# Small AC servo motor for machine axes

**Who needs it, and why**
- We supply axis units for pick-and-place and dosing to a large packaging-machine manufacturer, who reopens the price every year.
- We need a three-phase permanent-magnet AC servo motor with position feedback, 10,000 a year.

**Performance**
- 0.84 N m at 3,000 rpm (265 W) continuously; 2.5 N m peak for 2 s.
- Shaft load 240 N radially at mid-shaft, with 48 N thrust toward the motor.
- Rated life of each bearing 10,000 h at these loads and 3,000 rpm.

**Fits to**
- Machine pad 53 mm square, recess Ø40 H7, 3 mm deep; four M4 screws on Ø63, tightened from the motor's side.
- Hub that clamps on a plain Ø10 h6 shaft reaching 20 mm from the pad, with an M3 centre screw.
- Existing drive: 48 V DC bus, 9 A rms continuous, 24 A rms for 2 s. It reads a one-pole-pair resolver and a Pt1000.
- Existing cables with M15 quick-lock plugs, 9-pin power and 12-pin signal. The fitter must be able to lead them forward, rearward or to either side.
- Direction of rotation to IEC 60034-8.

**Limits**
- Behind the pad: body 115 mm, 140 mm over the connector.
- Height 85 mm over the connector; mass 1.1 kg.

**Environment**
- Air at 40 °C, mounted on an aluminium plate 250 × 250 × 6 mm.
- Body IP65, shaft exit IP21. Some later orders will want a standard shaft seal, so leave room for one.

**Cost and making**
- Factory cost at most €150; all tooling together at most €250,000.
- The maker builds small electric motors and has at most 30 minutes of hand work per motor.

**Design reasoning**

## What the ratings ask of 53 mm

The M4 heads are Ø7 and sit 31.5 mm from the axis, so on the diagonals the body must stay within 28 mm. A round body that used all of this would be Ø56, wider than the pad. I take a 50 mm square with relieved corners, which leaves room beside each relief for a tie screw.

Inside it goes a stator of Ø46 outside, Ø26 inside and 40 mm long. At the air gap, 2.5 N m is 2.5 / 0.0128 = 195 N over about 3,200 mm², or 0.06 N/mm². Continuous duty asks a third of that. Heat therefore sets the continuous rating, and the drive's current sets the peak.

## Twelve separate teeth

A one-piece stator needs no joints, but its slots open only 1.3 mm at the bore. A winding needle that carries 0.87 mm insulated wire doesn't pass, and inserting coils by hand would use up the labour allowance. So the stator is twelve separate teeth, each wound from outside and then closed into a ring. Copper fills about half the slot.

Each coil has fourteen turns of Ø0.8 wire. With hot magnets they give an estimated 0.87 N m at 7.8 A, of which iron and bearings take 0.03. The 2.5 N m peak takes about 24 A; thirteen turns would need 24 × 14 / 13 = 26 A, more than the drive gives. Generated voltage is about 7.4 V per 1,000 rpm, so 22 V rms at 3,000 rpm; a 48 V bus can supply 48/√2 = 34 V. At 24 A the hot winding's resistance alone takes √3 × 24 × 0.27 = 11 V, so the speed up to which the peak holds must be worked out.

Current density is 7.8 / 0.503 = 15.5 A/mm². Hot copper loses about 49 W, so the teeth are potted in epoxy and shrunk into the housing. The 0.08 mm fit also carries the torque reaction: the half left at 110 °C, about 5 N/mm², holds 5 × 5,800 × 0.1 × 0.023 = 67 N m.

Each tooth is a bonded pack of 80 stamped sheets of 0.5 mm. Liners of aramid paper and end caps of glass-filled PPS insulate it. PET film is normally rated for about 130 °C, so PET liners would have no margin at the winding's estimated temperature, and PBT end caps little. Two PBT rings hold the teeth together until the housing does, and have no work after that.

## A rotor from one sheet

Ten poles against twelve teeth cog 60 times a turn, every 6°. Two rows of magnets 3° apart cancel the main part. Two different sheets would need two dies. Instead, the locating tab stands 1.5° off a pole and the second pack is turned over. The same tooling limit makes front and rear end caps alike, and both retaining rings.

Twenty NdFeB magnets, 2.2 mm thick, are glued on and banded with 0.15 mm of glass tape. That leaves 0.4 mm of air to the stator.

## Bearings for the side load

The load acts 20 mm ahead of the front bearing's middle, and the bearings are 61.5 mm apart. The front one carries 240 × 81.5 / 61.5 = 318 N and the rear one 78 N.

The hub needs a shoulder behind its Ø10 seat. The front bearing is fitted over that shoulder, so its bore is 12 mm. A thin 12 × 21 × 5 bearing, rated at about 1.8 kN, would last about 1,000 h. A 6001, at about 5.1 kN, with up to 85 N of preload carries 0.56 × 318 + 1.9 × 85 = 340 N and gives (5,100 / 340)³ = 3,400 million turns, or 19,000 h.

At the rear sits a 608, held both ways so that the resolver's rotor keeps its axial place. A wave washer pushes the front bearing rearward with 60 N and takes the play out of both. With 48 N of thrust and a washer at a strong 85 N, the 608 carries 133 N axially, equivalent to 0.56 × 78 + 1.55 × 133 = 250 N. Rated at about 3.3 kN, it lasts (3,300 / 250)³ = 2,300 million turns, or about 13,000 h.

The shaft is C45. Bending at the front bearing is 240 × 20 / 170 = 28 MPa; even tripled by the sharp collar it is 85 MPa, against a fatigue strength of about 250.

## Three castings and an extrusion

A cast pot would save a joint, but 1° of draft over 57 mm costs 1 mm of wall on each side, where the housing has only 2 mm round the stator. An extruded 6063 tube needs no draft, and the die forms the screw passages and the stator's key. The thinnest wall, outside a tie-screw passage, is 1.2 mm.

The tube also takes heat to the flange: 49 W over 32 mm through about 580 mm² costs some 14 K.

The front shield, rear shield and cover are die-cast A380 with machined seats. Milling the front shield would start from a 125 g block for a piece of about 42 g. At 10,000 a year, casting serves the €150 better.

## Sealing thin joints

At its flats the housing's end face is only 1.45 mm wide outside the lead-in, too narrow for a groove for a 1 mm O-ring. The rings therefore sit round Ø46.5 registers, squeezed radially into 0.75 mm. The tie screws and cover screws lie outside them. The shaft exit has 0.8 mm of air round the shaft, and a Ø21 × 5 mm seat for a later seal.

## Cables that turn

Fixed outlets would need a variant for each direction. A bought twin connector swivels by hand through 300°. Its two inserts take the existing plugs, and its pins carry 14 A continuously.

Twelve leads rise through one Ø20 opening. Under it stand keyed sockets for the stator and the resolver; earth has its own coupling. A ring-shaped board joins the 24 coil ends into three phases and a star, and the leads bring the phases to the pins in the order for the required rotation.

## Building it round the rotor

1. Wind the teeth, close the ring, shrink it into the housing, pot it and solder on the board.
2. Press the front bearing on the finished rotor and slide on the front shield with its wave washer.
3. Guide the housed stator over the rotor, add the rear shield and tighten four M2.5 × 65 tie screws from the front. Their heads lie 0.8 mm below the mounting face.
4. Press on the 608 by its inner ring, with the shaft's drive end on an anvil, so no force passes through balls. It must come this late, because its shoulder in the shield lies in front of it.
5. Fit circlip, spacer, resolver and nut. Drive the shaft, turn the resolver's stator to its zero and clamp it.
6. Close the cover, plug in the leads and screw down the connector.

With the cover and the connector off, the resolver can be replaced. The potted stator can't be rewound.

## Check against the brief

- **0.84 N m at 3,000 rpm, 265 W, 40 °C:** to be tested. I estimate the winding at about 130 °C on the stated plate; a small bracket would need derating.
- **2.5 N m for 2 s:** to be tested. It takes about 24 A with hot magnets, all that the drive gives. That exceeds the pins' 14 A continuous rating, so the connector's maker must confirm it for 2 s. If the torque falls short, the stack must be longer.
- **Shaft load and bearing life:** met by calculation for each bearing, at least about 13,000 h against 10,000 h; grease life is to be tested.
- **Pad, recess, screws, hub:** met for the first three, with a 53 mm flange, Ø40 h7 × 2.5 mm spigot and four holes on Ø63. The shaft reaches 20 mm, but only 17 mm are Ø10; the buyer must confirm that the hub stops at the shoulder.
- **Drive, feedback, rotation:** met; 7.8 A rated against 9 A. Only the 24 A peak, without margin, stays open.
- **Plugs and cable directions:** met, 200° one way and 100° the other.
- **Length:** met, 103 mm of 115 for the body and 122.6 mm with the connector straight back, about 126 mm of 140 at worst, when it is turned some 20° aside.
- **Height:** met, 75 mm of 85.
- **Mass:** met by estimate. I aimed at 900 g; the pieces add up to about 975 g of 1,100.
- **IP65 and IP21:** to be tested. **Room for a seal:** met, 12 × 21 × 5 mm.
- **€150 and €250,000:** not costed; pieces and tools must be quoted before release. Die castings serve the first, at the cost of three dies; the extrusion and shared pieces serve both.
- **30 minutes of hand work:** to be tested. Machine-wound teeth and plugged leads serve it.

Weak spots: PPS is more brittle than PBT, so the end caps' Ø0.9 pegs may break as they are pressed in; this is to be tested, and thicker pegs are needed if they do. The retaining rings are only 0.8 mm thick and hard to fill, which needs a moulding trial. The rear one stands 0.4 mm from the shield's register, which limits the error in stack length; each pack's number of sheets must be matched to it.

design.py (build123d, millimetres) builds the pieces and their assembly, and ends with product, the parts list, where each made piece names the folder of its shop programs. Its other words: bodies: what moves as one, the first standing still; joins: how the copies of a body hold; joints: a tree, each at 0 in the pose drawn; holds_by: the pair that keeps a setting, or hand, or load; stops: copies that meet at the end of a range; cables: drawn only; order: each copy with the way it comes from, and how far; show: about six seconds of the product at work; stands: false if it is held, hung or bolted down; mounted: what a wall, door or bench holds; part_of: the larger machine; carries: the load of its use; yearly: how many are made in a year; spec: the ratings, loads, sizes and flows of such a product; drives: what moves each axis. Part 1 of 2:

FILE: design.py
"""Three-phase AC servo motor, 50 mm frame with 53 mm flange: 12 teeth, 10 poles, resolver, twin swivel connector.

Pieces on the motor's axis have z along it, toward the rear, and y up. A name that ends in _at is a distance behind the flange face.
"""
import functools
import math

from build123d import *


# Flange and shaft end; the mounting face is the usual servo face 40/63: spigot 40 h7, four M4 on 63, shaft h6
flange, flange_t, flange_r = 53, 5.5, 4
axis_height = flange / 2
spigot_d, spigot_h = 40, 2.5
undercut_w, undercut_h = 1.5, 0.3
mount_circle, mount_d = 63, 4.5
pocket_circle, pocket_w, pocket_span, pocket_h, pocket_draft = 30, 5.2, 50, 2, 10
seal_seat_d, seal_seat_at, exit_d = 21, 2.5, 13.5  # seat for the optional shaft seal 12 x 21
tie_circle, tie_angle = 52, 59
tie_length = 65  # reaches through the housing into the rear shield
notch_w, notch_h, notch_r = 6.4, 3.3, 1.5
end_d, end_length = 10, 20
shoulder_at, shoulder_edge, track_d = -spigot_h - 0.5, 0.2, 11.95  # a hub stops clear of the spigot; seal track 12 h11
centre_thread, centre_depth, centre_drill, centre_drilled, centre_cone = 3, 9, 2.5, 12, 5.8  # DIN 332 DS M3, with cone and guard chamfer as one 60 degree cone

# Body
frame, arm, arm_r, relief_r, gusset = 50, 35, 1.5, 1.5, 3.7
housing_length, rear_length, cover_t, motor_length = 57, 26.5, 5, 103
housing_at = flange_t
rear_at = housing_at + housing_length
cover_at = rear_at + rear_length
tab_w, cover_waist = 20, 41.5
cap_d, cap_r = 39, 2.5  # the cover's cap over the resolver nut
cap_h = motor_length - cover_at
label_at, label_size, label_up = 27, (32, 9.5, 0.1), 11.2
edge, lead_in = 0.3, 0.5

# Die castings; the outer walls of the rear shield and the cover lean by their draft
wall_draft, core_draft, cast_stock, cast_r, root_r, cast_wall = 1, 3, 0.4, 0.8, 0.5, 2

# Registers, each with an O-ring 44 x 1 that is stretched onto its groove and squeezed against the bore
register_d, register_h, register_wall, register_play, counterbore_h = 46.5, 3.7, 2.15, 0.03, 3.8
seal_bore, cord, groove_d, groove_w, groove_land, seal_lead = 44, 1, 45, 1.5, 1.4, 0.7
screw_d, screw_clear, screw_drill = 2.5, 2.7, 2.05
tie_clear, tie_thread, tie_drilled, tie_sink = 2.9, 7, 9, 3.1
cover_screw_xy, cover_screw_length, cover_thread, cover_drilled = (14.3, 21.8), 10, 7, 9

# Inside of the housing: passages for the tie screws and for the two pins that clock the shields, and a key for the stator
housing_bore, passage_d = 45, 3
dowel_place, dowel_length, dowel_proud, dowel_hole_d, dowel_drilled = (22, 14.5), 10, 3.2, 3.2, 4.2
stator_key_w, stator_key_radius, stator_key_play = 1.5, 21.5, 0.1

# Shielded, greased bearings on k5 seats and in H7 bores: the 6001 floats on a wave washer, the 608 next to the resolver is located
front_bearing, front_bearing_at = (12, 28, 8), 6
rear_bearing, rear_bearing_at = (8, 22, 7), 68
bearing_fit, slip_fit = 0.005, 0.01
front_seat_d, rear_seat_d = front_bearing[0] + bearing_fit, rear_bearing[0] + bearing_fit
front_bore_d, rear_bore_d = front_bearing[1] + slip_fit, rear_bearing[1] + slip_fit
ring_split = {front_bearing: 17.1, rear_bearing: 12.5}
clip_t, clip_groove_d, clip_groove_w, clip_back, clip_lug, clip_eye = 1, 23, 1.1, 2.5, 4.2, 2  # DIN 472, 22 x 1, which asks for 1.5 of bore behind it
clip_at = rear_bearing_at + rear_bearing[2]
spacer_d, spacer_bore = 11, 8.1
hub_d, hub_end_at, well_at = 32, front_bearing_at + front_bearing[2], 2.5
rib_t, rib_h = 1.8, 4
wave_d, wave_bore, wave_t, wave_gap = 28.6, 23.4, 0.4, 2.5
wave_free, wave_working, wave_room, wave_set = 3.2, 1.8, 1.5, 0.2  # the room opens to the working height as the bearings take up their play
wave_at, wave_groove_d, wave_groove_w = front_bearing_at - wave_room, 28.8, 2.5

# Inside of the rear shield, from its front face
parting_h, web_h, web_t = 4.6, 14, 2
rear_hub_d, rear_hub_h, rear_exit_d = 26.5, 3.5, 17
rear_seat_h, clip_groove_h = rear_bearing_at - rear_at, clip_at + clip_t - clip_groove_w - rear_at
board_room_d, board_room_h = 42.6, 2.6
rear_rib_w, rear_rib_h, rib_angles = 4.5, 9, (30, 150, 270)
earth_radius, earth_thread, earth_drilled = 16.8, 4.8, 6
lug_t, lug_length, lug_barrel_d, lug_angle = 0.5, 7, 2.6, 42
lock_washer_t = 0.4

# Size 15 resolver and its clamps
resolver_d, resolver_flange_h, resolver_body_d, resolver_length = 36.8, 2.5, 34, 16
resolver_rotor_d, resolver_bore, resolver_gap, resolver_setback = 20, 6, 0.3, 0.5
resolver_at, resolver_seat_d, resolver_flat = rear_at + web_h + web_t, resolver_bore - slip_fit, 2.6
spacer_length = resolver_at + resolver_setback - clip_at
clamp_toe, clamp_tail, clamp_w, clamp_t, heel_w, heel_h = 3.2, 2.2, 6, 2, 1, 0.3
clamp_h = web_h + web_t + resolver_flange_h - heel_h  # the resolver's flange stands proud of the ledge
clamp_circle, clamp_d, clamp_length, clamp_drill, clamp_thread, clamp_drilled = 41, 2, 6, 1.6, 4.4, 5.6

# Stator: twelve wound teeth with x outward
teeth, stack_at, stack, sheet_t = 12, 17.6, 40, 0.5
sheets = round(stack / sheet_t)
stator_d, stator_bore, shrink_fit = 46, 26, 0.08  # half of the fit is left with the housing at 110 C
tooth_w, yoke_x, shoe_x, shoe_w, shoe_angle = 4.2, 20, 14.3, 5.5, 50
tongue_radius, tongue_w, tongue_h = 21.8, 1.4, 0.5
back_groove_w, back_groove_h, punch_r = 1.6, 0.3, 0.25
cap_peg_x, cap_peg_d = (14, 20), 0.9  # in the shoe and the yoke, where they take least from the flux
peg_radius, peg_d, peg_h, peg_fit = 21.6, 1, 2, 0.09
ring_d, ring_bore, ring_t, ring_boss = 44.4, 42, 0.8, (20.4, 2.8)
liner_t, liner_r, liner_flaps = 0.2, 0.2, (2.6, 0.7)
end_cap_h, crown_w, crown_d, crown_slot, saddle_r = 5, 6.8, 41.8, (1, 1.7, 2), 1
gate_flat, ring_gate_w, vestige = 21.8, 1.6, 0.5  # the rings are gated on two flats and the end caps at a crown's end, where the vestiges stand free
lip_x, lip_h, lip_bore = shoe_x + liner_t, 2.6, 26.4
wire_d, wire_pitch, wire_layers = 0.8, 0.87, (6, 5, 3)  # the pitch is the wire with its enamel
rear_lift, climb_lift = (0, 0.9, 1.1), (0.2, 1.1)  # the layers cross each other in the rear head, where the wire also climbs to the next
start_jog, jog_h, jog_angle, jog_r = 0.5, 0.3, 20, 1.2
resin_cover, resin_collar_d, resin_recess_d = 0.5, 42.2, 33.4
board_d, board_bore, board_t, lead_hole_d, lead_proud = 42, 25, 1.6, 1, 0.8
board_at = stack_at + stack + end_cap_h
sensor_d, sensor_length, sensor_x, sensor_tooth, sensor_pitch = 1.6, 3, 14.6, 1, 1.3

# Keyed, latching plugs of the stator and the resolver, which stand under the connector's opening
phase_places, sensor_pins = [(-3.5, 17.2), (0, 17.2), (3.5, 17.2)], [(-3.4, 14.6), (-2.1, 14.6)]
socket_phases = "UWV"  # at those places; U, V, W turn the shaft clockwise, seen from the drive end (IEC 60034-8)
phase_hole_d, signal_hole_d, pin_play = 1.4, 0.6, 0.2
stator_plug, stator_plug_at, stator_plug_up, stator_socket_h = (9.7, 4.2, 9), 71.9, 15, 4.3  # wide, deep, high
resolver_plug, resolver_plug_at, resolver_plug_up, resolver_socket_h = (7.8, 2.2, 6), 82.8, 17.2, 3.2
socket_wall, socket_feet, plug_play, plug_key, barb = 0.6, 1.2, 0.05, 0.7, 0.4
coupling_d, coupling_length, coupling_x, coupling_up = 3.2, 12, 6.3, 24

# Rotor: two rows of ten magnets, half a cogging period apart
poles, rows, skew = 10, 2, 3
core_flat, core_bore, core_fit = 10.25, 12, 0.04
key_angle, keyway_w, keyway_floor, tab_play = 90, 2, 5.3, 0.02
magnet_length, magnet_w, magnet_t, magnet_edge, magnet_play, nib_h = 19.8, 6, 2.2, 1.8, 0.04, 0.5
light_hole_d, light_circle = 1.6, 15.2
rotor_d = 2 * (core_flat + magnet_t)
plate_t, bandage_t = 2, 0.15
collar_d, neck_d, nut_thread, nut_pitch, tail_at = 15, 10.5, 5, 0.8, 100
nut_h, spring_washer_t = 4.7, 0.5
relief_d, relief_w = 3.8, 1.5
tail_centre_d, tail_pilot_d, tail_pilot_depth = 2.1, 1, 2.3  # DIN 332 A 1

# Connector, from the middle of its pad, with y rearward and z up
connector_at, pad_h, foot, foot_h, foot_r, foot_ear_h = 77, 3.5, 24, 5, 2.1, 2.7
pad_up = frame / 2 + pad_h
foot_pitch, foot_screw_length, foot_thread, foot_drilled = 19.8, 6, 4.2, 5.6  # four M2.5 on a circle of 28
opening_d, opening_floor, opening_back, foot_bore = 20, 19.7, 8.1, 17.5  # opening 20 H11
foot_seal, gland_h = 21, 0.8
neck_od, drum_d, drum_z, seam_z, top_z, shell_t = 23.4, 24.6, 7.7, 18, 20, 1.4
barrel_x, barrel_z, barrel_d, barrel_end = 10.9, 10.2, 18.7, 34.5
wing_y, chin_y, crotch_y = (5, 13), 19.8, 14
boss_xy, boss_d, boss_top = (12.8, 3.5), 5, 14.8
journal_d, stop_span, rim_break, flute_angles = 20, 30, 0.8, range(-10, 70, 14)
sleeve_d, sleeve_bore, sleeve_y, sleeve_nose, connector_length = 15.9, 13.6, 27, 2, 57.9
insert_length, pin_d, pin_length = 9, 1, 15
swivel_range = (-200, 100)

# Leads
power_lead, signal_lead = 1.4, 0.7

up_from = (Align.CENTER, Align.CENTER, Align.MIN)
down_from = (Align.CENTER, Align.CENTER, Align.MAX)


def polar(radius, angle):
    return radius * math.cos(math.radians(angle)), radius * math.sin(math.radians(angle))


def lean(height, angle):
    """How far a face with that draft leans over that height."""
    return height * math.tan(math.radians(angle))


def corners(x, y):
    return [(x, y), (-x, y), (-x, -y), (x, -y)]


def outline(points, plane=Plane.XY):
    """A face through the points; a third number rounds that corner."""
    with BuildSketch() as shape:
        Polygon(*[p[:2] for p in points], align=None)
        for x, y, radius in (p for p in points if len(p) > 2):
            fillet(shape.vertices().sort_by_distance((x, y, 0))[0], radius)
    face = shape.sketch.face()
    return plane * (face if face.normal_at().Z > 0 else -face)


def section(points):
    """The half section (radius, z) of a round shape."""
    return outline(points, Plane.XZ)


def drafted(points, start, end, angle):
    """A prism from z = start to end whose walls lean inward by the angle."""
    base = Plane((0, 0, start), z_dir=(0, 0, end - start))
    with BuildPart() as prism:
        extrude(outline(points, Plane.XY.offset(start)), end - start, dir=(0, 0, 1))
        draft(prism.faces().sort_by(Axis.Z)[1:-1], base, angle)
    return prism.part


def quartered(points):
    """The points of one quarter, repeated round the axis."""
    out = []
    for _ in range(4):
        out += points
        points = [(-p[1], p[0], *p[2:]) for p in points]
    return out


def ring(outer, inner, height, start=0):
    with BuildPart() as part:
        with BuildSketch(Plane.XY.offset(start)):
            Circle(outer / 2)
            Circle(inner / 2, mode=Mode.SUBTRACT)
        extrude(amount=height)
    return part.part


def rib_roots(hollow, crest):
    """The edges along which the flanks of ribs, which end at z = crest, meet the walls and floor of a hollow."""
    flanks = [face for face in hollow.faces().filter_by(GeomType.PLANE) if abs(face.normal_at().Z) < 0.5]
    return [root for flank in flanks for root in flank.edges() if abs(root.center().Z - crest) > 0.01]


def mirrored(points):
    """The points of a right half, followed by those of the left."""
    return points + [(-x, *rest) for x, *rest in reversed(points)]


def blind_hole(d, depth):
    """A drilled hole from z = 0 upward, with its 140 degree point."""
    with BuildPart() as hole:
        revolve(section([(0, 0), (d / 2, 0), (d / 2, depth - lean(d / 2, 20)), (0, depth)]), Axis.Z)
    return hole.part


def peg(hole):
    """Hexagonal, from z = 0 downward: its corners are crushed in a round hole of that size."""
    with BuildPart() as part:
        with BuildSketch():
            RegularPolygon((hole + peg_fit) / 2, 6)
        extrude(amount=-peg_h)
        chamfer(part.edges().group_by(Axis.Z)[0], edge / 2)
    return part.part


def tapped_hole(d, thread, drill, drilled):
    with BuildPart() as hole:
        add(blind_hole(drill, drilled))
        Cylinder(d / 2, thread, align=up_from)
    return hole.part


def register_profile(face, way):
    """A turned register as (radius, z), from its tip to the joint face at z = face; it points along z (1) or against it (-1)."""
    rim, tip = (register_d - register_play) / 2, face + way * register_h
    return [(rim - edge, tip), (rim, tip - way * edge), (rim, face)]


def register_cut(face, way):
    """What the lathe takes off a casting at its register, O-ring groove and joint face."""
    with BuildPart() as cut:
        revolve(section(register_profile(face, way) + [(flange, face), (flange, face + way * register_h)]), Axis.Z)
        add(ring(flange, groove_d, groove_w, face + way * (groove_land + groove_w / 2) - groove_w / 2))
    return cut.part


def register_mouth(face, way):
    """The lead-in of a bore that takes a register, as (radius, z); the bore runs along z (1) or against it (-1)."""
    return [(register_d / 2 + edge, face), (register_d / 2, face + way * seal_lead)]


tie_places = [polar(tie_circle / 2, tie_angle + 90 * k) for k in range(4)]
mount_places = [polar(mount_circle / 2, 45 + 90 * k) for k in range(4)]
clamp_places = [polar(clamp_circle / 2, angle) for angle in rib_angles]
cover_places = corners(*cover_screw_xy)
earth_place = polar(earth_radius, rib_angles[1])
pad_z = connector_at - rear_at
frame_points = quartered([(frame / 2, arm / 2, arm_r), (arm / 2, arm / 2, relief_r), (arm / 2, frame / 2, arm_r)])
stator_key = [(side * stator_key_w / 2, -radius, edge) for side, radius in ((-1, housing_bore / 2 + 1), (1, housing_bore / 2 + 1), (1, stator_key_radius), (-1, stator_key_radius))]
# At its parting line the rear shield is wider by its draft, so that it meets the housing flush
rear_flat, rear_arm = (size / 2 + lean(parting_h, 2 * wall_draft) for size in (frame, arm))
rear_points = quartered([(rear_flat, rear_arm, arm_r), (rear_arm + gusset, rear_arm, relief_r), (rear_arm, rear_arm + gusset, relief_r), (rear_arm, rear_flat, arm_r)])


# ---------------------------------------------------------------- shields, housing and cover

def spigot_pocket():
    """A curved pocket with round ends, from the angle 0 to its span."""
    floor = pocket_h - spigot_h
    flank = [(pocket_w / 2, -spigot_h), (pocket_w / 2 - lean(pocket_h, pocket_draft), floor, cast_r)]
    with BuildPart() as pocket:
        revolve(Pos(pocket_circle / 2, 0) * section(mirrored(flank)), Axis.Z, pocket_span)
        for angle, turn in ((0, 180), (pocket_span, 0)):
            end = Rot(0, 0, angle) * Pos(pocket_circle / 2, 0)
            revolve(end * Rot(0, 0, turn) * section([(0, -spigot_h), *flank, (0, floor)]), Axis(end.position, (0, 0, 1)), 180)
    return pocket.part


@functools.cache
def front_shield_casting():
    """The front shield as it leaves the die, which parts at the back of the flange."""
    back, bore = flange_t + cast_stock, front_bearing[1] / 2 - cast_stock
    rim, rim_top = register_d / 2, flange_t + register_h
    well = rim - register_wall
    seat = seal_seat_d / 2 - cast_stock
    with BuildPart() as casting:
        add(drafted(quartered([(flange / 2, flange / 2, flange_r)]), back, -cast_stock, 2 * wall_draft))
        # Notches for the heads of the tie screws
        x, y = tie_places[0]
        half, mouth = notch_w / 2 - lean(notch_h, core_draft), flange / 2 - lean(back - notch_h, 2 * wall_draft)
        notch = [(x - half, y - half, half - edge), (x + half, y - half, half - edge), (x + half, mouth - 1, notch_r),
                 (x + half + 2, mouth + 1), (x - half - 2, mouth + 1), (x - half, mouth - 1, notch_r)]
        with PolarLocations(0, 4):
            add(drafted(notch, notch_h, -1, -core_draft), mode=Mode.SUBTRACT)
        # Spigot, register and bearing hub
        spigot = spigot_d / 2 + cast_stock
        revolve(section([(0, -spigot_h), (spigot, -spigot_h), (spigot + lean(spigot_h, core_draft), -cast_stock, root_r),
                         (spigot + 1, -cast_stock), (spigot + 1, 0), (0, 0)]), Axis.Z)
        with Locations((0, 0, flange_t)):
            Cone(rim + cast_stock + lean(register_h, core_draft), rim + cast_stock, register_h, align=up_from)
            Cylinder(well - 1, hub_end_at - flange_t, align=up_from)
        with BuildPart(mode=Mode.SUBTRACT) as hollow:
            revolve(section([(hub_d / 2, hub_end_at), (hub_d / 2 + lean(hub_end_at - well_at, core_draft), well_at, cast_r),
                             (well - lean(rim_top - well_at, 2 * core_draft), well_at, cast_r), (well, rim_top), (well, hub_end_at)]), Axis.Z)
            rib = corners((well - hub_d / 2) / 2 + 1, rib_t / 2 + lean(rib_h, core_draft))
            with PolarLocations((hub_d / 2 + well) / 2, 4, 45):
                add(drafted(rib, well_at, well_at + rib_h, core_draft), mode=Mode.SUBTRACT)
            fillet(rib_roots(hollow.part, well_at + rib_h), root_r)
        # Cored seal seat, shaft exit and bearing bore
        floor = wave_at + cast_stock
        revolve(section([(0, -spigot_h), (seat, -spigot_h), (seat - lean(spigot_h + seal_seat_at, core_draft), seal_seat_at - cast_stock, cast_r),
                         (exit_d / 2 - cast_stock, seal_seat_at - cast_stock), (exit_d / 2 - cast_stock - lean(floor - seal_seat_at, 2 * core_draft), floor),
                         (bore - lean(hub_end_at - floor, 2 * wall_draft), floor, cast_r), (bore, hub_end_at), (0, hub_end_at)]), Axis.Z, mode=Mode.SUBTRACT)
        # Four curved pockets in the spigot
        with PolarLocations(0, 4, -pocket_span / 2):
            add(spigot_pocket(), mode=Mode.SUBTRACT)
    return casting.part


def make_front_shield():
    spigot, bore, seat = spigot_d / 2, front_bore_d / 2, seal_seat_d / 2
    with BuildPart() as shield:
        add(front_shield_casting())
        # Turned: mounting face and spigot; back face and register; seal seat, bearing bore and the groove that keeps the wave washer
        revolve(section([(spigot - lead_in, -spigot_h), (spigot, lead_in - spigot_h), (spigot, 0), (flange, 0), (flange, -spigot_h)]), Axis.Z, mode=Mode.SUBTRACT)
        add(register_cut(flange_t, 1), mode=Mode.SUBTRACT)
        revolve(section([(0, -spigot_h), (seat + edge, -spigot_h), (seat, edge - spigot_h), (seat, seal_seat_at), (exit_d / 2, seal_seat_at), (exit_d / 2, wave_at), (bore, wave_at),
                         (bore, hub_end_at - lead_in), (bore + lead_in, hub_end_at), (0, hub_end_at)]), Axis.Z, mode=Mode.SUBTRACT)
        with Locations((0, 0, wave_at)):
            Cylinder(wave_groove_d / 2, wave_groove_w, align=up_from, mode=Mode.SUBTRACT)
        add(ring(spigot_d + 2 * undercut_w, spigot_d, undercut_h), mode=Mode.SUBTRACT)
        with Locations(*mount_places):
            Hole(mount_d / 2)
        with Locations(*tie_places):
            Hole(tie_clear / 2)
        with Locations(Location((*dowel_place, flange_t), (180, 0, 0))):
            add(blind_hole(dowel_hole_d, dowel_drilled), mode=Mode.SUBTRACT)
    return shield.part


def housing_profile():
    """The extruded section; the corner reliefs clear the mounting screws and their key."""
    with BuildSketch() as profile:
        add(outline(frame_points))
        Circle(housing_bore / 2, mode=Mode.SUBTRACT)
        add(outline(stator_key))
        with Locations(*tie_places, dowel_place):
            Circle(passage_d / 2, mode=Mode.SUBTRACT)
    return profile.sketch.face()


housing_front_bore = register_mouth(0, 1) + [(register_d / 2, counterbore_h)]
housing_rear_bore = register_mouth(housing_length, -1) + [(register_d / 2, housing_length - counterbore_h), (stator_d / 2, housing_length - counterbore_h - seal_lead),
                                                          (stator_d / 2, stack_at - housing_at)]


def make_housing():
    """Bored for both registers and the stator; the key is left standing in front of the stator's shoulder."""
    with BuildPart() as housing:
        extrude(housing_profile(), housing_length)
        for bore in (housing_front_bore, housing_rear_bore):
            revolve(section([(0, bore[0][1]), *bore, (0, bore[-1][1])]), Axis.Z, mode=Mode.SUBTRACT)
    return housing.part


def opening_core():
    """The room that the die's slide leaves for the plugs, under the connector; a flat keeps it off the cover's O-ring."""
    radius, height = opening_d / 2 - cast_stock, opening_d * 0.75
    with BuildPart() as core:
        with Locations(Plane((0, pad_up + 2 * cast_stock, pad_z), z_dir=(0, 1, 0))):
            Cone(radius - lean(height, core_draft), radius, height, align=down_from)
        Cylinder(opening_floor, rear_length, align=up_from, mode=Mode.SUBTRACT)
        split(bisect_by=Plane((0, opening_floor, pad_z + opening_back), z_dir=(0, lean(1, core_draft), -1)))
    return core.part


@functools.cache
def rear_shield_casting():
    """The rear shield as it leaves the die, which parts just behind the front corners of the connector pad."""
    end, rim = rear_length + cast_stock, register_d / 2
    well, bore, room = rim - register_wall, rear_bearing[1] / 2 - cast_stock, rim - cast_stock
    floor, seat = web_h + web_t + cast_stock, resolver_d / 2 - cast_stock
    with BuildPart() as casting:
        add(drafted(rear_points, parting_h, end, wall_draft))
        add(drafted(rear_points, parting_h, -cast_stock, 2 * wall_draft))
        with Locations((0, 0, -register_h)):
            Cone(rim + cast_stock, rim + cast_stock + lean(register_h, core_draft), register_h, align=up_from)
        # Connector pad
        front, side = pad_z - foot / 2, foot / 2 + lean(foot / 2, wall_draft) / 2
        with BuildPart():
            extrude(outline([(-side, front, foot_r), (side, front, foot_r), (side - lean(foot, wall_draft), end), (lean(foot, wall_draft) - side, end)], Plane.XZ.offset(-opening_floor)),
                    pad_up + 2 * cast_stock - opening_floor, dir=(0, 1, 0))
            top = pad_up + cast_stock + lean(end - parting_h, wall_draft)
            extrude(outline([(top - lean(parting_h, 2 * wall_draft), 0), (top, parting_h), (pad_up + cast_stock, end), (0, end), (0, 0)], Plane.YZ), foot, both=True, mode=Mode.INTERSECT)
        fillet([root for root in casting.edges(Select.LAST) if abs(root.center().Y - frame / 2) < cast_stock and root.center().Z < end - 0.01], root_r)
        # Room for the coil board and leads, round the bearing hub, with three ribs that take the clamp and earth screws
        with BuildPart(mode=Mode.SUBTRACT) as hollow:
            revolve(section([(0, -register_h), (well, -register_h), (well - lean(web_h + register_h, 2 * wall_draft), web_h, cast_r),
                             (rear_hub_d / 2 + lean(web_h - rear_hub_h, core_draft), web_h, cast_r), (rear_hub_d / 2, rear_hub_h), (0, rear_hub_h)]), Axis.Z)
            rib = corners((well - rear_hub_d / 2) / 2 + 1, rear_rib_w / 2 + lean(web_h - rear_rib_h, core_draft))
            with PolarLocations((rear_hub_d / 2 + well) / 2, len(rib_angles), rib_angles[0]):
                add(drafted(rib, web_h, rear_rib_h, core_draft), mode=Mode.SUBTRACT)
            fillet(rib_roots(hollow.part, rear_rib_h), root_r)
        # Room for the bearing and the resolver
        ledge, shoulder = clamp_h + cast_stock, rear_seat_h + cast_stock
        revolve(section([(0, rear_hub_h), (rear_exit_d / 2, rear_hub_h), (rear_exit_d / 2 + lean(shoulder - rear_hub_h, 2 * core_draft), shoulder),
                         (bore - lean(floor - shoulder, 2 * wall_draft), shoulder, cast_r), (bore, floor), (seat - lean(ledge - floor, core_draft), floor, cast_r), (seat, ledge),
                         (room - lean(end - ledge, core_draft), ledge, cast_r), (room, end), (0, end)]), Axis.Z, mode=Mode.SUBTRACT)
        add(opening_core(), mode=Mode.SUBTRACT)
    return casting.part


rear_shield_bore = register_mouth(rear_length, -1) + [
    (register_d / 2, clamp_h), (resolver_d / 2 + edge, clamp_h), (resolver_d / 2, clamp_h - edge), (resolver_d / 2, web_h + web_t),
    (rear_bore_d / 2 + edge, web_h + web_t), (rear_bore_d / 2, web_h + web_t - edge), (rear_bore_d / 2, rear_seat_h)]


def make_rear_shield():
    pad = Plane((0, pad_up, pad_z), x_dir=(1, 0, 0), z_dir=(0, -1, 0))
    with BuildPart() as shield:
        add(rear_shield_casting())
        # Turned: front face, register and room for the board; back face, bore for the cover, resolver seat, bearing bore and circlip groove
        add(register_cut(0, -1), mode=Mode.SUBTRACT)
        with Locations((0, 0, -register_h)):
            Cylinder(board_room_d / 2, register_h + board_room_h, align=up_from, mode=Mode.SUBTRACT)
        revolve(section([(0, rear_length + 1), (frame, rear_length + 1), (frame, rear_length), *rear_shield_bore, (0, rear_seat_h)]), Axis.Z, mode=Mode.SUBTRACT)
        with Locations((0, 0, clip_groove_h)):
            Cylinder(clip_groove_d / 2, clip_groove_w, align=up_from, mode=Mode.SUBTRACT)
        # Milled: the connector's pad and opening
        with Locations(pad):
            Box(2 * foot, 2 * foot, 2, align=down_from, mode=Mode.SUBTRACT)
            Cylinder(opening_d / 2, pad_h, align=up_from, mode=Mode.SUBTRACT)
            Cone(opening_d / 2 + edge, opening_d / 2, edge, align=up_from, mode=Mode.SUBTRACT)
            with GridLocations(foot_pitch, foot_pitch, 2, 2):
                add(tapped_hole(screw_d, foot_thread, screw_drill, foot_drilled), mode=Mode.SUBTRACT)
        with Locations(*tie_places):
            add(tapped_hole(screw_d, tie_thread, screw_drill, tie_drilled), mode=Mode.SUBTRACT)
            Cone(tie_sink / 2, 0, tie_sink / 2, align=up_from, mode=Mode.SUBTRACT)
        with Locations(dowel_place):
            add(blind_hole(dowel_hole_d, dowel_drilled), mode=Mode.SUBTRACT)
        with Locations((*earth_place, rear_rib_h)):
            add(tapped_hole(screw_d, earth_thread, screw_drill, earth_drilled), mode=Mode.SUBTRACT)
        with Locations(*[Location((x, y, rear_length), (180, 0, 0)) for x, y in cover_places]):
            add(tapped_hole(screw_d, cover_thread, screw_drill, cover_drilled), mode=Mode.SUBTRACT)
        with Locations(*[Location((x, y, clamp_h), (180, 0, 0)) for x, y in clamp_places]):
            add(tapped_hole(clamp_d, clamp_thread, clamp_drill, clamp_drilled), mode=Mode.SUBTRACT)
    return shield.part


@functools.cache
def cover_casting():
    """The resolver cover as it leaves the die, which parts at its joint face."""
    less, rim = lean(rear_length - parting_h, wall_draft), register_d / 2
    out, side, well = rear_flat - less, rear_arm - less, rim - register_wall
    quarter = [(out, tab_w / 2, cast_r), (cover_waist / 2, tab_w / 2 + 3, relief_r), (cover_waist / 2, 2 * side + gusset - cover_waist / 2, cast_r),
               (side, side + gusset, relief_r), (side, out, arm_r)]
    half = mirrored(quarter)
    inner = cap_d / 2 - cast_wall
    with BuildPart() as casting:
        add(drafted(half + [(-x, -y, r) for x, y, r in half], -cast_stock, cover_t, 2 * wall_draft))
        revolve(section([(0, -register_h), (rim + cast_stock, -register_h), (rim + cast_stock + lean(register_h, core_draft), -cast_stock), (rim + cast_stock, cover_t),
                         (cap_d / 2, cover_t, cast_r), (cap_d / 2 - lean(cap_h - cover_t, core_draft), cap_h, cap_r), (0, cap_h)]), Axis.Z)
        step, top = cover_t - cast_wall, cap_h - cast_wall
        revolve(section([(0, -register_h), (well, -register_h), (well - lean(step + register_h, 2 * core_draft), step, cast_r), (inner + lean(cast_wall, core_draft), step, cast_r),
                         (inner - lean(top - cover_t, core_draft), top, cast_r), (0, top)]), Axis.Z, mode=Mode.SUBTRACT)
    return casting.part


def make_cover():
    with BuildPart() as cover:
        add(cover_casting())
        add(register_cut(0, -1), mode=Mode.SUBTRACT)
        with Locations(*cover_places):
            Hole(screw_clear / 2)
    return cover.part


def make_label():
    with BuildPart() as label:
        with BuildSketch():
            RectangleRounded(*label_size[:2], 0.5)
        extrude(amount=label_size[2])
    return label.part


# ---------------------------------------------------------------- connector

def stop_lug(inner, outer, low, start):
    """Ends the swivel's travel inside the connector"""
    with BuildPart() as lug:
        revolve(Rot(0, 0, start) * section([(inner, low), (outer, low), (outer, low + 1.2), (inner, low + 1.2)]), Axis.Z, stop_span)
    return lug.part


def make_connector_foot():
    """Fixed part of the twin connector: square foot, neck, and the journal on which the head swivels."""
    bore, journal, lip = foot_bore / 2, journal_d / 2 - 0.03, drum_z + shell_t + 0.1
    with BuildPart() as part:
        with BuildSketch():
            RectangleRounded(foot, foot, foot_r)
        extrude(amount=foot_h)
        revolve(section([(0, -1.5), (opening_d / 2 - 0.05, -1.5), (opening_d / 2 - 0.05, foot_h), (neck_od / 2, foot_h), (neck_od / 2, drum_z - 0.1), (journal, drum_z - 0.1),
                         (journal, lip), (journal + 0.5, lip), (journal + 0.5, lip + 0.8), (0, lip + 0.8)]), Axis.Z)
        add(stop_lug(bore + 0.2, journal + 0.3, lip + 0.8, 270 + stop_span / 2 + swivel_range[1]))
        Hole(bore)
        add(ring(foot_seal + 2 * cord + 0.3, foot_seal - 0.3, gland_h), mode=Mode.SUBTRACT)
        with BuildSketch(Plane.XY.offset(foot_ear_h)):
            with GridLocations(foot_pitch + 3, foot_pitch + 3, 2, 2):
                RectangleRounded(8.4, 8.4, 2.7)
        extrude(amount=drum_z - 0.1 - foot_ear_h, mode=Mode.SUBTRACT)
        with GridLocations(foot_pitch, foot_pitch, 2, 2):
            Hole(screw_clear / 2)
    return part.part


def swivel_body(wall):
    """The swivel head's drum and two barrels; with a wall, the room inside."""
    radius, low, wide, back = drum_d / 2 - wall, drum_z + wall, barrel_x + barrel_d / 2, barrel_end + wall
    wing, tip = wing_y[0] + wall / 2, wing_y[1] + 1.2 * wall
    plan = [(radius, wing), (wide + 1, tip + 1), (wide + 1, back + 1)]
    middle = [(radius, 0), (radius, wing + 2), (barrel_x - wall, crotch_y - wall, 2), (barrel_x / 2, crotch_y - wall)]
    with BuildPart() as body:
        with BuildSketch(Plane.XZ.offset(-back)):
            with Locations((barrel_x, barrel_z), (-barrel_x, barrel_z)):
                Circle(barrel_d / 2 - wall)
        extrude(amount=back)
        if not wall:
            fillet(body.edges().group_by(Axis.Y)[-1], rim_break)
        extrude(outline(mirrored(plan)), top_z, mode=Mode.INTERSECT)
        if not wall:  # the hood's rim runs on over the wings; shallow flutes along the barrels
            chamfer(body.edges().filter_by(GeomType.ELLIPSE), rim_break)
            with BuildSketch(Plane.XZ.offset(1.5 - back)):
                with Locations(*[(side * (barrel_x + x), barrel_z + z) for side in (1, -1) for x, z in (polar(barrel_d / 2 + 0.9, a) for a in flute_angles)]):
                    Circle(1.05)
            extrude(amount=back - 1.5, mode=Mode.SUBTRACT)
        extrude(outline([(0, low), (wing_y[1] + wall / 2, low), (chin_y + 1 + 1.5 * wall, 0), (back + 1, 0), (back + 1, top_z), (0, top_z)], Plane.YZ), wide + 1, both=True, mode=Mode.INTERSECT)
        with BuildPart() as drum:
            with BuildSketch(Plane.XY.offset(low)):
                Circle(radius)
                add(outline(mirrored(middle)))
            extrude(amount=top_z - wall - low)
            if not wall:
                chamfer(drum.edges().group_by(Axis.Z)[-1], rim_break)
    return body.part


@functools.cache
def swivel_shell():
    with BuildPart() as shell:
        add(swivel_body(0))
        with BuildPart() as bosses:
            with Locations((*boss_xy, drum_z), (-boss_xy[0], boss_xy[1], drum_z)):
                Cylinder(boss_d / 2, boss_top - drum_z, align=up_from)
            fillet(bosses.edges().group_by(Axis.Z)[-1], 1)
        add(swivel_body(shell_t), mode=Mode.SUBTRACT)
        Cylinder(journal_d / 2, drum_z + shell_t, align=up_from, mode=Mode.SUBTRACT)
        add(stop_lug(foot_bore / 2 + 0.5, drum_d / 2 - shell_t / 2, drum_z + shell_t + 1.1, 270 - stop_span / 2))
    return shell.part


def below_seam():
    """All that lies under the seam between the head's tub and its hood."""
    seam = [(sleeve_y + 1, 0), (chin_y + 2, barrel_z - 3), (wing_y[1] + 0.5, barrel_z + 1.5), (wing_y[0] + 2, seam_z - 2.3, 10), (-drum_d / 4, seam_z, 30), (-drum_d, seam_z), (-drum_d, 0)]
    with BuildPart() as region:
        extrude(outline(seam, Plane.YZ), barrel_x + barrel_d, both=True)
    return region.part


def make_connector_tub():
    with BuildPart() as tub:
        add(swivel_shell())
        add(below_seam(), mode=Mode.INTERSECT)
    return tub.part


def make_connector_hood():
    with BuildPart() as hood:
        add(swivel_shell())
        add(below_seam(), mode=Mode.SUBTRACT)
    return hood.part


def make_connector_sleeve():
    """Takes the M15 quick-lock plug."""
    outer, inner, length = sleeve_d / 2, sleeve_bore / 2, connector_length - drum_d / 2 - sleeve_y
    with BuildPart() as sleeve:
        revolve(section([(inner, 0), (outer, 0), (outer, length - sleeve_nose, sleeve_nose), (outer - lead_in, length), (inner + edge, length), (inner, length - edge)]), Axis.Z)
    return sleeve.part


power_pins = [polar(2.6, 45 + 90 * k) for k in range(4)] + [polar(5.2, 126 + 72 * k) for k in range(5)]  # B, A, earth, C, 1 to 5
signal_pins = [polar(4.8, 110 + 40 * k) for k in range(9)] + [polar(1.8, 90 + 120 * k) for k in range(3)]  # 1 to 12


def make_insert(pins):
    with BuildPart() as insert:
        Cylinder(sleeve_bore / 2, insert_length, align=up_from)
        with Locations((0, sleeve_bore / 2 - 0.9, insert_length)):  # keys the plug
            Box(1.4, 1.2, pin_length - insert_length + 1, align=up_from)
        with Locations(*pins):
            Hole(pin_d / 2)
    return insert.part


def make_contact():
    with BuildPart() as contact:
        Cylinder(pin_d / 2, pin_length, align=up_from)
        chamfer(contact.edges().group_by(Axis.Z)[-1], edge)
    return contact.part


def plug_place(distance, up):
    """Of a plug that stands upright on the motor, with its back to the rear."""
    return Plane((0, up, distance), x_dir=(-1, 0, 0), z_dir=(0, 1, 0)).location


def plug_outline(size, more=0):
    """Two cut corners key the plug."""
    x, y = size[0] / 2 + more, size[1] / 2 + more
    return outline(mirrored([(x - plug_key, -y), (x, plug_key - y), (x, y)]))


def make_plug(size):
    """Goes into its socket along -z; a barb on its back latches in the socket's window."""
    back = size[1] / 2
    with BuildPart() as plug:
        extrude(plug_outline(size), size[2])
        chamfer(plug.edges().group_by(Axis.Z)[0], edge)
        extrude(outline([(back, 0.8), (back + barb + plug_play, 2), (back, 2)], Plane.YZ), 1, both=True)
    return plug.part


def plug_socket(size, height, distance, up, front):
    """A socket round a plug that stands at that distance along z and up along y; its body begins at z = front."""
    back = size[1] / 2 + plug_play + socket_wall
    with BuildPart() as socket:
        with Locations((0, back, height)):
            Box(size[0] + 2 * (plug_play + socket_wall), distance + back - front, height + 0.9, align=(Align.CENTER, Align.MAX, Align.MAX))
        extrude(plug_outline(size, plug_play), height, mode=Mode.SUBTRACT)
        with Locations((0, back, 1.35)):
            Box(2.2, 2 * (socket_wall + plug_play), 1.4, mode=Mode.SUBTRACT)
    return plug_place(distance, up) * socket.part


def make_stator_socket():
    """Right-angle socket on two feet, from the coil board's rear face; its pins are soldered through the board."""
    with BuildPart() as socket:
        add(plug_socket(stator_plug, stator_socket_h, stator_plug_at - board_at - board_t, stator_plug_up, socket_feet))
        with Locations(*[(side * stator_plug[0] / 2, stator_plug_up + 1) for side in (1, -1)]):
            Box(1, 2, socket_feet, align=up_from)
        for places, hole in ((phase_places, phase_hole_d), (sensor_pins, signal_hole_d)):
            with Locations(*[(x, y, socket_feet) for x, y in places]):
                Cylinder((hole - pin_play) / 2, socket_feet + board_t, align=down_from)
    return socket.part


def make_earth_coupling():
    """Both halves of the bullet connector in the earth lead, as one"""
    with BuildPart() as coupling:
        Cylinder(coupling_d / 2, coupling_length, align=up_from)
        chamfer(coupling.edges().filter_by(GeomType.CIRCLE), lead_in)
    return coupling.part


# ---------------------------------------------------------------- stator

half_tooth = 180 / teeth
tooth_angles = [90 + half_tooth + 360 / teeth * k for k in range(teeth)]
shoe_tip_x = shoe_x - (shoe_w - tooth_w) / 2 / math.tan(math.radians(shoe_angle))
saddle_y, crown_x = tooth_w / 2 + liner_t, yoke_x - liner_t
layer_rise = [wire_pitch * (0.5 + layer * math.sin(math.radians(60))) for layer in range(len(wire_layers))]
# Each turn as (x, layer): outward on the first layer, inward in its grooves, and outward again where the slot is widest
turns = [(crown_x - wire_pitch * (row + (layer % 2 + 1) / 2), layer) for layer, count in enumerate(wire_layers) for row in range(count)[::1 if layer % 2 else -1]]
lead_xy = ((turns[0][0] - start_jog, saddle_y + layer_rise[0]), (turns[-1][0], -saddle_y - layer_rise[-1]))  # start and finish of a coil
lead_length = end_cap_h + board_t + lead_proud


def turned(point, angle):
    x, y = polar(1, angle)
    return point[0] * x - point[1] * y, point[0] * y + point[1] * x


def tooth_flank(side):
    """One side of a tooth from its shoe to the back of the yoke; the yoke has a tongue on one side and a groove on the other."""
    seam = [(yoke_x / math.cos(math.radians(half_tooth)), 0), (tongue_radius - tongue_w / 2, 0), (tongue_radius, tongue_h), (tongue_radius + tongue_w / 2, 0), ((stator_d + shrink_fit) / 2, 0)]
    return [(math.sqrt(stator_bore ** 2 - shoe_w ** 2) / 2, side * shoe_w / 2), (shoe_tip_x, side * shoe_w / 2), (shoe_x, side * tooth_w / 2, punch_r),
            (yoke_x, side * tooth_w / 2, punch_r)] + [turned(point, side * half_tooth) for point in seam]


def make_stator_lamination():
    """Bonded by its varnish, without the interlocks that a die would press into it"""
    back = (stator_d + shrink_fit) / 2
    with BuildPart() as lamination:
        with BuildSketch():
            add(outline(tooth_flank(-1) + [(back + 2, 0)] + tooth_flank(1)[::-1]))
            Circle(back, mode=Mode.INTERSECT)
            Circle(stator_bore / 2, mode=Mode.SUBTRACT)
            with Locations((back, 0)):
                Rectangle(2 * back_groove_h, back_groove_w, mode=Mode.SUBTRACT)
            with Locations(*[(x, 0) for x in cap_peg_x]):
                Circle(cap_peg_d / 2, mode=Mode.SUBTRACT)
            with Locations((peg_radius, 0)):
                Circle(peg_d / 2, mode=Mode.SUBTRACT)
        extrude(amount=sheet_t)
    return lamination.part


def liner_section():
    y, outer = tooth_w / 2, liner_r + liner_t
    root = shoe_x + lean(liner_t, shoe_angle / 2)
    flap = polar(lean(outer, shoe_angle / 2) + liner_flaps[1], 180 - shoe_angle)
    across = polar(liner_t, 90 - shoe_angle)
    tip, top = (shoe_x + flap[0], y + flap[1]), y + outer + liner_flaps[0]
    return outline([(yoke_x, top), (yoke_x, y, outer), (shoe_x, y, outer), tip, (tip[0] + across[0], tip[1] + across[1]),
                    (root, y + liner_t, liner_r), (yoke_x - liner_t, y + liner_t, liner_r), (yoke_x - liner_t, top)])


def make_slot_liner():
    """Lies between coil and tooth."""
    with BuildPart() as liner:
        extrude(liner_section(), stack)
    return liner.part


@functools.cache
def make_end_cap():
    """Carries the coil's head over the tooth on a flat saddle, between a lip and a slotted crown."""
    with BuildPart() as cap:
        for middle, width, height in ((crown_x + 1, crown_w, end_cap_h), (lip_x - 1, 2 * saddle_y, lip_h)):
            with BuildSketch():
                with Locations((middle, 0)):
                    Rectangle(2, width)
                Circle(crown_d / 2, mode=Mode.INTERSECT)
                Circle(lip_bore / 2, mode=Mode.SUBTRACT)
            extrude(amount=height, taper=wall_draft / 2)
        with BuildSketch(Plane.YZ.offset(lip_x - edge)):
            SlotOverall(2 * saddle_y, 2 * saddle_r)
            Rectangle(2 * saddle_y, saddle_r, align=(Align.CENTER, Align.MAX), mode=Mode.SUBTRACT)
        extrude(amount=crown_x - lip_x + 2 * edge)
        with BuildSketch(Plane.YZ.offset(crown_x - 0.1)):
            with Locations((crown_slot[1], end_cap_h), (-crown_slot[1], end_cap_h)):
                Rectangle(crown_slot[0], 2 * crown_slot[2])
        extrude(amount=2, mode=Mode.SUBTRACT)
        with Locations(*[(x, 0) for x in cap_peg_x]):
            add(peg(cap_peg_d))
    return cap.part


def coil_corners():
    """The wire's path as (point, bend radius). It crosses straight at the front, and moves on to the next turn at the rear."""
    def corner(x, layer, side, z):
        return Vector(x, side * (saddle_y + layer_rise[layer]), z), saddle_r + layer_rise[layer]

    start, finish = lead_xy
    path = [(Vector(*start, stack + lead_length), 0), (Vector(*start, stack + jog_h + lean(start_jog, 90 - jog_angle)), jog_r), (Vector(turns[0][0], start[1], stack + jog_h), jog_r)]
    for (x, layer), after in zip(turns, turns[1:] + [None]):
        path += [corner(x, layer, side, -saddle_r - layer_rise[layer]) for side in (1, -1)]
        if after:
            top = stack + saddle_r + layer_rise[after[1]] + (climb_lift if after[1] > layer else rear_lift)[layer]
            path += [corner(x, layer, -1, top), corner(*after, 1, top)]
    return path + [(Vector(*finish, stack + lead_length), 0)]


def coil_bends():
    """Each bend as (start, end, way in, way out, radius)."""
    path, bends = coil_corners(), []
    for (before, _), (point, radius), (after, _) in zip(path, path[1:], path[2:]):
        way_in, way_out = (point - before).normalized(), (after - point).normalized()
        reach = lean(radius, way_in.get_angle(way_out) / 2)
        bends.append((point - way_in * reach, point + way_out * reach, way_in, way_out, radius))
    return bends


def make_coil():
    """Fourteen turns of enamelled wire (class H) in three layers, which fill half the slot with copper; both ends rise to the coil board."""
    first, last = coil_corners()[0][0], coil_corners()[-1][0]
    with BuildPart() as coil:
        with BuildLine() as path:
            reached = first
            for start, end, way_in, _, _ in coil_bends():
                Line(reached, start)
                TangentArc(start, end, tangent=way_in)
                reached = end
            Line(reached, last)
        with BuildSketch(Plane(first)):
            Circle(wire_d / 2)
        sweep(path=path.wire())
    return coil.part


def retaining_ring_face():
    """The notch at -y, in a boss between two crowns, takes the housing's key. Two flats keep the gates off the housing's bore."""
    with BuildSketch() as shape:
        Circle(ring_d / 2)
        Rectangle(2 * gate_flat, stator_d, mode=Mode.INTERSECT)
        Circle(ring_bore / 2, mode=Mode.SUBTRACT)
        with Locations((0, -ring_boss[0])):
            Rectangle(ring_boss[1], 1, align=(Align.CENTER, Align.MAX))
        with Locations((0, stator_key_play - stator_key_radius)):
            Rectangle(stator_key_w + 2 * stator_key_play, 2, align=(Align.CENTER, Align.MAX), mode=Mode.SUBTRACT)
    return shape.sketch.face()


@functools.cache
def make_retaining_ring():
    with BuildPart() as part:
        extrude(retaining_ring_face(), ring_t)
        with PolarLocations(peg_radius, teeth, tooth_angles[0]):
            add(peg(peg_d))
    return part.part


lead_places = [[turned(point, angle) for point in lead_xy] for angle in tooth_angles]
sensor_places = [turned((sensor_x, side * sensor_pitch / 2), tooth_angles[sensor_tooth]) for side in (-1, 1)]


def make_coil_board():
    """Joins the twelve coils into three phases and a star point, and leads phases and sensor to the socket."""
    with BuildPart() as board:
        add(ring(board_d, board_bore, board_t))
        with Locations(*[place for pair in lead_places for place in pair]):
            Hole(lead_hole_d / 2)
        with Locations(*phase_places):
            Hole(phase_hole_d / 2)
        with Locations(*sensor_places, *sensor_pins):
            Hole(signal_hole_d / 2)
    return board.part


def make_sensor():
    """Lies on an end cap's lip, against the coil's head; its leads rise to the coil board."""
    with BuildPart() as sensor:
        with Locations((sensor_x, 0, lip_h + sensor_d / 2)):
            Cylinder(sensor_d / 2, sensor_length, rotation=(90, 0, 0))
            fillet(sensor.edges().filter_by(GeomType.CIRCLE), lead_in)
            with GridLocations(0, sensor_pitch, 1, 2):
                Cylinder((signal_hole_d - pin_play) / 2, lead_length - lip_h - sensor_d / 2, align=up_from)
    return sensor.part


def wound_tooth_room():
    """What a tooth takes of the potting, with its liners, coil, end caps and their gates' vestiges."""
    half, (second, third) = wire_pitch / 2, (min(x for x, layer in turns if layer == k) for k in (1, 2))
    wound = [saddle_y + rise + half for rise in layer_rise]
    low, high = -saddle_r - layer_rise[2] - half, stack + saddle_r + layer_rise[2] + rear_lift[2] + half
    side = [(stator_bore / 2 - 1, shoe_w / 2), (shoe_tip_x - 0.1, shoe_w / 2), (lip_x - half, wound[0]), (second - half / 2, wound[1] - 0.05), (third - half / 3, wound[2]), (crown_x, wound[2])]
    heads = [(stator_bore / 2 - 1, -lip_h), (third - half, -lip_h), (third - half, low), (crown_x, low), (crown_x, high),
             (second - half, high), (second - half, stack + lip_h), (stator_bore / 2 - 1, stack + lip_h)]
    with BuildPart() as room:
        extrude(outline(side + [(x, -y) for x, y in reversed(side)], Plane.XY.offset(low)), high - low)
        extrude(outline(heads, Plane.XZ), crown_w, both=True, mode=Mode.INTERSECT)
        with BuildSketch(Plane.YZ):
            with Locations((0, (low + high) / 2)):
                RectangleRounded(2 * wound[2] + 0.1, high - low + 0.1, -low)
        extrude(amount=yoke_x, mode=Mode.INTERSECT)
        for width, height in ((crown_w, end_cap_h), (crown_w + 2 * vestige, ring_t)):
            with BuildSketch(Plane.XY.offset(-height)):
                with Locations((crown_x + 1, 0)):
                    Rectangle(2, width)
                Circle(crown_d / 2, mode=Mode.INTERSECT)
            extrude(amount=stack + 2 * height)
        with Locations(*[(x, y, stack) for x, y in lead_xy]):
            Cylinder(half + 0.02, end_cap_h, align=up_from)
    return room.part


def make_potting():
    """Resin poured from the rear, before the board goes on. The housing stands on a mandrel that fills the stator's bore and shuts the front with its collar;
    a sleeve in the rear counterbore keeps the register's room free and forms the rear head. What runs in between the turns and round the gates' vestiges is left out"""
    bore, front, recess, collar = stator_bore / 2, -lip_h - resin_cover, resin_recess_d / 2, resin_collar_d / 2
    step, level = rear_at - counterbore_h - stack_at, stack + end_cap_h - edge
    with BuildPart() as potting:
        revolve(section([(bore, front), (recess, front), (recess + lean(end_cap_h + front, core_draft), -end_cap_h), (housing_bore / 2, -end_cap_h), (housing_bore / 2, 0),
                         (crown_x, 0), (crown_x, stack), (stator_d / 2, stack), (stator_d / 2, step - seal_lead), (register_d / 2, step),
                         (collar, step), (collar - lean(level - step, wall_draft), level), (bore, level)]), Axis.Z)
        extrude(outline(stator_key), -end_cap_h, mode=Mode.SUBTRACT)
        for face in (-ring_t, stack):
            extrude(Pos(0, 0, face) * retaining_ring_face(), ring_t, mode=Mode.SUBTRACT)
            with Locations((gate_flat, 0, face), (-gate_flat, 0, face)):
                Box(2 * vestige, ring_gate_w, ring_t, align=up_from, mode=Mode.SUBTRACT)
        with PolarLocations(0, teeth, tooth_angles[0]):
            add(wound_tooth_room(), mode=Mode.SUBTRACT)
        with Locations(Location((0, 0, stack), tooth_angles[sensor_tooth])):
            add(make_sensor(), mode=Mode.SUBTRACT)
    return potting.part


# ---------------------------------------------------------------- rotor

pole_angles = [360 / poles * k - skew / 2 for k in range(poles)]
tab_x, tab_y = keyway_floor + 0.1, keyway_w / 2 - tab_play


def core_points():
    """Ten flats for the magnets, with a nib between each two."""
    y = magnet_w / 2 + magnet_play
    return [turned(point, angle) for angle in pole_angles for point in ((core_flat + nib_h, -y), (core_flat, -y), (core_flat, y), (core_flat + nib_h, y))]


def make_rotor_lamination():
    """The tab in the bore stands half the skew off a pole: in the shaft's keyway, the pack that is turned over is offset by the whole skew."""
    with BuildPart() as lamination:
        with BuildSketch():
            add(outline(core_points()))
            Circle(core_bore / 2, mode=Mode.SUBTRACT)
            with Locations((tab_x, 0)):
                Rectangle(1, 2 * tab_y, align=(Align.MIN, Align.CENTER))
            with PolarLocations(light_circle / 2, poles, pole_angles[0]):
                Circle(light_hole_d / 2, mode=Mode.SUBTRACT)
        extrude(amount=sheet_t)
    return lamination.part


def make_magnet():
    """Bread-loaf section, a little shorter than its pack, so that the plates bear on the sheets."""
    y, side = magnet_w / 2, core_flat + magnet_edge
    with BuildPart() as magnet:
        with BuildSketch():
            with BuildLine():
                Polyline((side, -y), (core_flat, -y), (core_flat, y), (side, y))
                ThreePointArc((side, y), (rotor_d / 2, 0), (side, -y))
            make_face()
        extrude(amount=magnet_length / 2, both=True)
    return magnet.part


def make_balancing_plate():
    with BuildPart() as plate:
        add(ring(rotor_d, core_bore, plate_t))
        chamfer(plate.edges().filter_by(GeomType.CIRCLE), edge)
    return plate.part

def make_bearing_spacer():
    """Lets the resolver's nut clamp the inner ring of the located bearing against the shaft's neck."""
    with BuildPart() as spacer:
        add(ring(spacer_d, spacer_bore, spacer_length))
        chamfer(spacer.edges().filter_by(GeomType.CIRCLE), shoulder_edge)
    return spacer.part


def make_bandage():
    return ring(rotor_d + 2 * bandage_t, rotor_d, stack + 2 * plate_t)


core_from, core_to = stack_at - plate_t, stack_at + stack + plate_t
resolver_end_at = resolver_at + resolver_length
track_end_at = front_bearing_at - 1
shaft_front = [(end_d / 2 - edge, -end_length), (end_d / 2, edge - end_length), (end_d / 2, shoulder_at),
               (track_d / 2 - shoulder_edge, shoulder_at), (track_d / 2, shoulder_at + shoulder_edge), (track_d / 2, track_end_at),
               (front_seat_d / 2, track_end_at), (front_seat_d / 2, hub_end_at), (collar_d / 2 - edge, hub_end_at), (collar_d / 2, hub_end_at + edge)]
resolver_seat_at, thread_at = resolver_at - lead_in, resolver_end_at + edge
flat_at, keyway_at = resolver_at, stack_at - edge
relief_at = thread_at - relief_w
shaft_tail = [(nut_thread / 2 - lead_in, tail_at), (nut_thread / 2, tail_at - lead_in), (nut_thread / 2, relief_at),
              (resolver_seat_d / 2, relief_at - lead_in), (resolver_seat_d / 2, resolver_seat_at)]
shaft_middle = [(rear_seat_d / 2 - edge, resolver_seat_at), (rear_seat_d / 2, resolver_seat_at - edge), (rear_seat_d / 2, rear_bearing_at),
                (neck_d / 2 - shoulder_edge, rear_bearing_at), (neck_d / 2, rear_bearing_at - shoulder_edge), (neck_d / 2, core_to + 2), ((core_bore + core_fit) / 2, core_to),
                ((core_bore + core_fit) / 2, core_from), (collar_d / 2 - edge, core_from), (collar_d / 2, core_from - edge)]


def make_shaft():
    """The seat of the rotor core is knurled. Its keyway and the resolver's flat lie in line, at +y."""
    with BuildPart() as shaft:
        revolve(section([(0, -end_length)] + shaft_front + (shaft_tail + shaft_middle)[::-1] + [(0, tail_at)]), Axis.Z)
        add(ring(resolver_bore, relief_d, relief_w, relief_at), mode=Mode.SUBTRACT)
        with BuildSketch(Plane.XZ.offset(-keyway_floor)):
            SlotCenterPoint((0, (keyway_at + rear_bearing_at) / 2), (0, keyway_at), keyway_w)
        extrude(amount=-1, mode=Mode.SUBTRACT)
        with Locations((0, resolver_flat, flat_at)):
            Box(resolver_bore, 1, tail_at - flat_at, align=(Align.CENTER, Align.MIN, Align.MIN), mode=Mode.SUBTRACT)
        with Locations((0, 0, -end_length)):
            add(tapped_hole(centre_thread, centre_depth, centre_drill, centre_drilled), mode=Mode.SUBTRACT)
            Cone(centre_cone / 2, 0, lean(centre_cone / 2, 60), align=up_from, mode=Mode.SUBTRACT)
        with Locations(Location((0, 0, tail_at), (180, 0, 0))):
            add(blind_hole(tail_pilot_d, tail_pilot_depth), mode=Mode.SUBTRACT)
            Cone(tail_centre_d / 2, 0, lean(tail_centre_d / 2, 60), align=up_from, mode=Mode.SUBTRACT)
    return shaft.part


# ---------------------------------------------------------------- bought parts

def make_bearing_ring(size, outer):
    """The row of balls is drawn as a bead on the inner ring, in the outer ring's track"""
    bore, outside, width = size
    with BuildPart() as part:
        add(ring(outside, ring_split[size] + 0.1, width) if outer else ring(ring_split[size], bore, width))
        chamfer(part.edges().filter_by(GeomType.CIRCLE).group_by(SortBy.RADIUS)[-1 if outer else 0], edge)
        with Locations((0, 0, width / 2)):
            Torus(ring_split[size] / 2 - 0.5, 1.25 if outer else 1.2, mode=Mode.SUBTRACT if outer else Mode.ADD)
    return part.part


def make_circlip():
    outer = clip_groove_d / 2
    with BuildPart() as clip:
        with BuildSketch():
            Circle(outer)
            with Locations((0, 0.5)):
                Circle(outer - clip_back + 0.5, mode=Mode.SUBTRACT)
            with Locations(*[polar(outer - clip_lug + 1.9, 90 + side * 22) for side in (1, -1)]):
                Circle(1.9)
                Circle(clip_eye / 2, mode=Mode.SUBTRACT)
            with Locations((0, outer)):
                Rectangle(4, outer, mode=Mode.SUBTRACT)
        extrude(amount=clip_t)
    return clip.part


def make_wave_washer():
    """Three waves that preload both bearings; it is split, and springs out into its groove. Free it stands wave_free high; it is drawn nearly as fitted"""
    rise = (wave_room + wave_set - wave_t) / 2
    with BuildPart() as washer:
        for wave in range(3):
            rims = [Edge.make_spline([Vector(*polar(d / 2, 120 * wave + 10 * k), rise * (1 - math.cos(math.radians(30 * k)))) for k in range(13)],
                                     [Vector(*polar(1, 120 * end + 90)) for end in (wave, wave + 1)]) for d in (wave_bore, wave_d)]
            add(Solid.extrude(Face.make_surface_from_curves(*rims), (0, 0, wave_t)))
        Box(wave_d, wave_gap, 2 * wave_free, align=(Align.MIN, Align.CENTER, Align.CENTER), mode=Mode.SUBTRACT)
    return washer.part


def make_dowel():
    """A slotted spring pin, as it sits in the housing."""
    with BuildPart() as dowel:
        add(ring(passage_d, passage_d - 1.2, dowel_length))
        chamfer(dowel.edges().filter_by(GeomType.CIRCLE).group_by(SortBy.RADIUS)[-1], edge)
        Box(passage_d, edge, dowel_length, align=(Align.MIN, Align.CENTER, Align.MIN), mode=Mode.SUBTRACT)
    return dowel.part


def make_resolver_stator():
    bore, flange_edge = resolver_rotor_d / 2 + resolver_gap, (resolver_d - register_play) / 2
    with BuildPart() as stator:
        revolve(section([(bore, 0), (flange_edge - edge, 0), (flange_edge, edge), (flange_edge, resolver_flange_h), (resolver_body_d / 2, resolver_flange_h),
                         (resolver_body_d / 2, resolver_length - lead_in), (resolver_body_d / 2 - lead_in, resolver_length), (bore, resolver_length)]), Axis.Z)
        add(plug_socket(resolver_plug, resolver_socket_h, resolver_plug_at - resolver_at, resolver_plug_up, resolver_flange_h))
    return stator.part


def make_resolver_rotor():
    """Its bore has the shaft's flat."""
    with BuildPart() as part:
        with BuildSketch():
            Circle(resolver_rotor_d / 2)
            Circle(resolver_bore / 2, mode=Mode.SUBTRACT)
            with Locations((0, resolver_flat + slip_fit)):
                Rectangle(resolver_bore, 1, align=(Align.CENTER, Align.MIN))
        extrude(amount=resolver_length - resolver_setback)
    return part.part


def make_resolver_clamp():
    """x points outward. Its heel stands on the ledge, and its toe presses the resolver's flange."""
    with BuildPart() as clamp:
        with BuildSketch():
            with Locations(((clamp_tail - clamp_toe) / 2, 0)):
                RectangleRounded(clamp_toe + clamp_tail, clamp_w, 1.5)
        extrude(amount=heel_h + clamp_t)
        with Locations((clamp_tail - heel_w, 0)):
            Box(2 * clamp_toe, clamp_w, heel_h, align=(Align.MAX, Align.CENTER, Align.MIN), mode=Mode.SUBTRACT)
        Hole(clamp_d / 2 + 0.1)
    return clamp.part


def make_earth_lug():
    with BuildPart() as lug:
        with BuildSketch():
            Circle(screw_d)
            Rectangle(lug_length - 3, 2.4, align=(Align.MIN, Align.CENTER))
            Circle(screw_clear / 2, mode=Mode.SUBTRACT)
        extrude(amount=lug_t)
        with BuildSketch(Plane.YZ.offset(lug_length)):
            with Locations((0, lug_barrel_d / 2)):
                Circle(lug_barrel_d / 2)
        extrude(amount=-3.8)
    return lug.part


def make_o_ring(bore):
    with BuildPart() as seal:
        Torus((bore + cord) / 2, cord / 2)
    return seal.part


def make_screw(d, length, head_d, head_h, key, dome=0.2):
    """With a hexagon socket of the size key; dome rounds the head."""
    with BuildPart() as screw:
        revolve(section([(0, -length), (d / 2 - 0.12 * d, -length), (d / 2, 0.12 * d - length), (d / 2, 0), (head_d / 2, 0), (head_d / 2, head_h, dome), (0, head_h)]), Axis.Z)
        with BuildSketch(Plane.XY.offset(head_h)):
            RegularPolygon(key / 2, 6, major_radius=False)
        extrude(amount=-0.55 * head_h, mode=Mode.SUBTRACT)
    return screw.part


def make_nut():
    with BuildPart() as nut:
        with BuildSketch():
            RegularPolygon(4, 6, major_radius=False)
            Circle(nut_thread / 2, mode=Mode.SUBTRACT)
        extrude(amount=nut_h)
    return nut.part


# ---------------------------------------------------------------- places

motor = Plane((0, 0, axis_height), x_dir=(-1, 0, 0), z_dir=(0, 1, 0)).location
connector = Pos(0, connector_at, axis_height + pad_up)
flip = Rot(180, 0, 0)


def at(distance, xy=(0, 0), angle=0):
    """On the motor, that far behind the flange face."""
    return motor * Pos(*xy, distance) * Rot(0, 0, angle)


def barrel(side):
    """The inner end of the power (1) or signal (-1) insert."""
    return connector * Plane((side * barrel_x, sleeve_y, barrel_z), x_dir=(-1, 0, 0), z_dir=(0, 1, 0)).location


if __name__ == "__main__":
    stator_lamination, rotor_lamination, magnet = make_stator_lamination(), make_rotor_lamination(), make_magnet()
    slot_liner, end_cap, coil, retaining_ring = make_slot_liner(), make_end_cap(), make_coil(), make_retaining_ring()
    balancing_plate, sleeve, contact, rear_seal = make_balancing_plate(), make_connector_sleeve(), make_contact(), make_o_ring(groove_d)
    tie_screw = make_screw(screw_d, tie_length, 4.5, 2.5, 2)
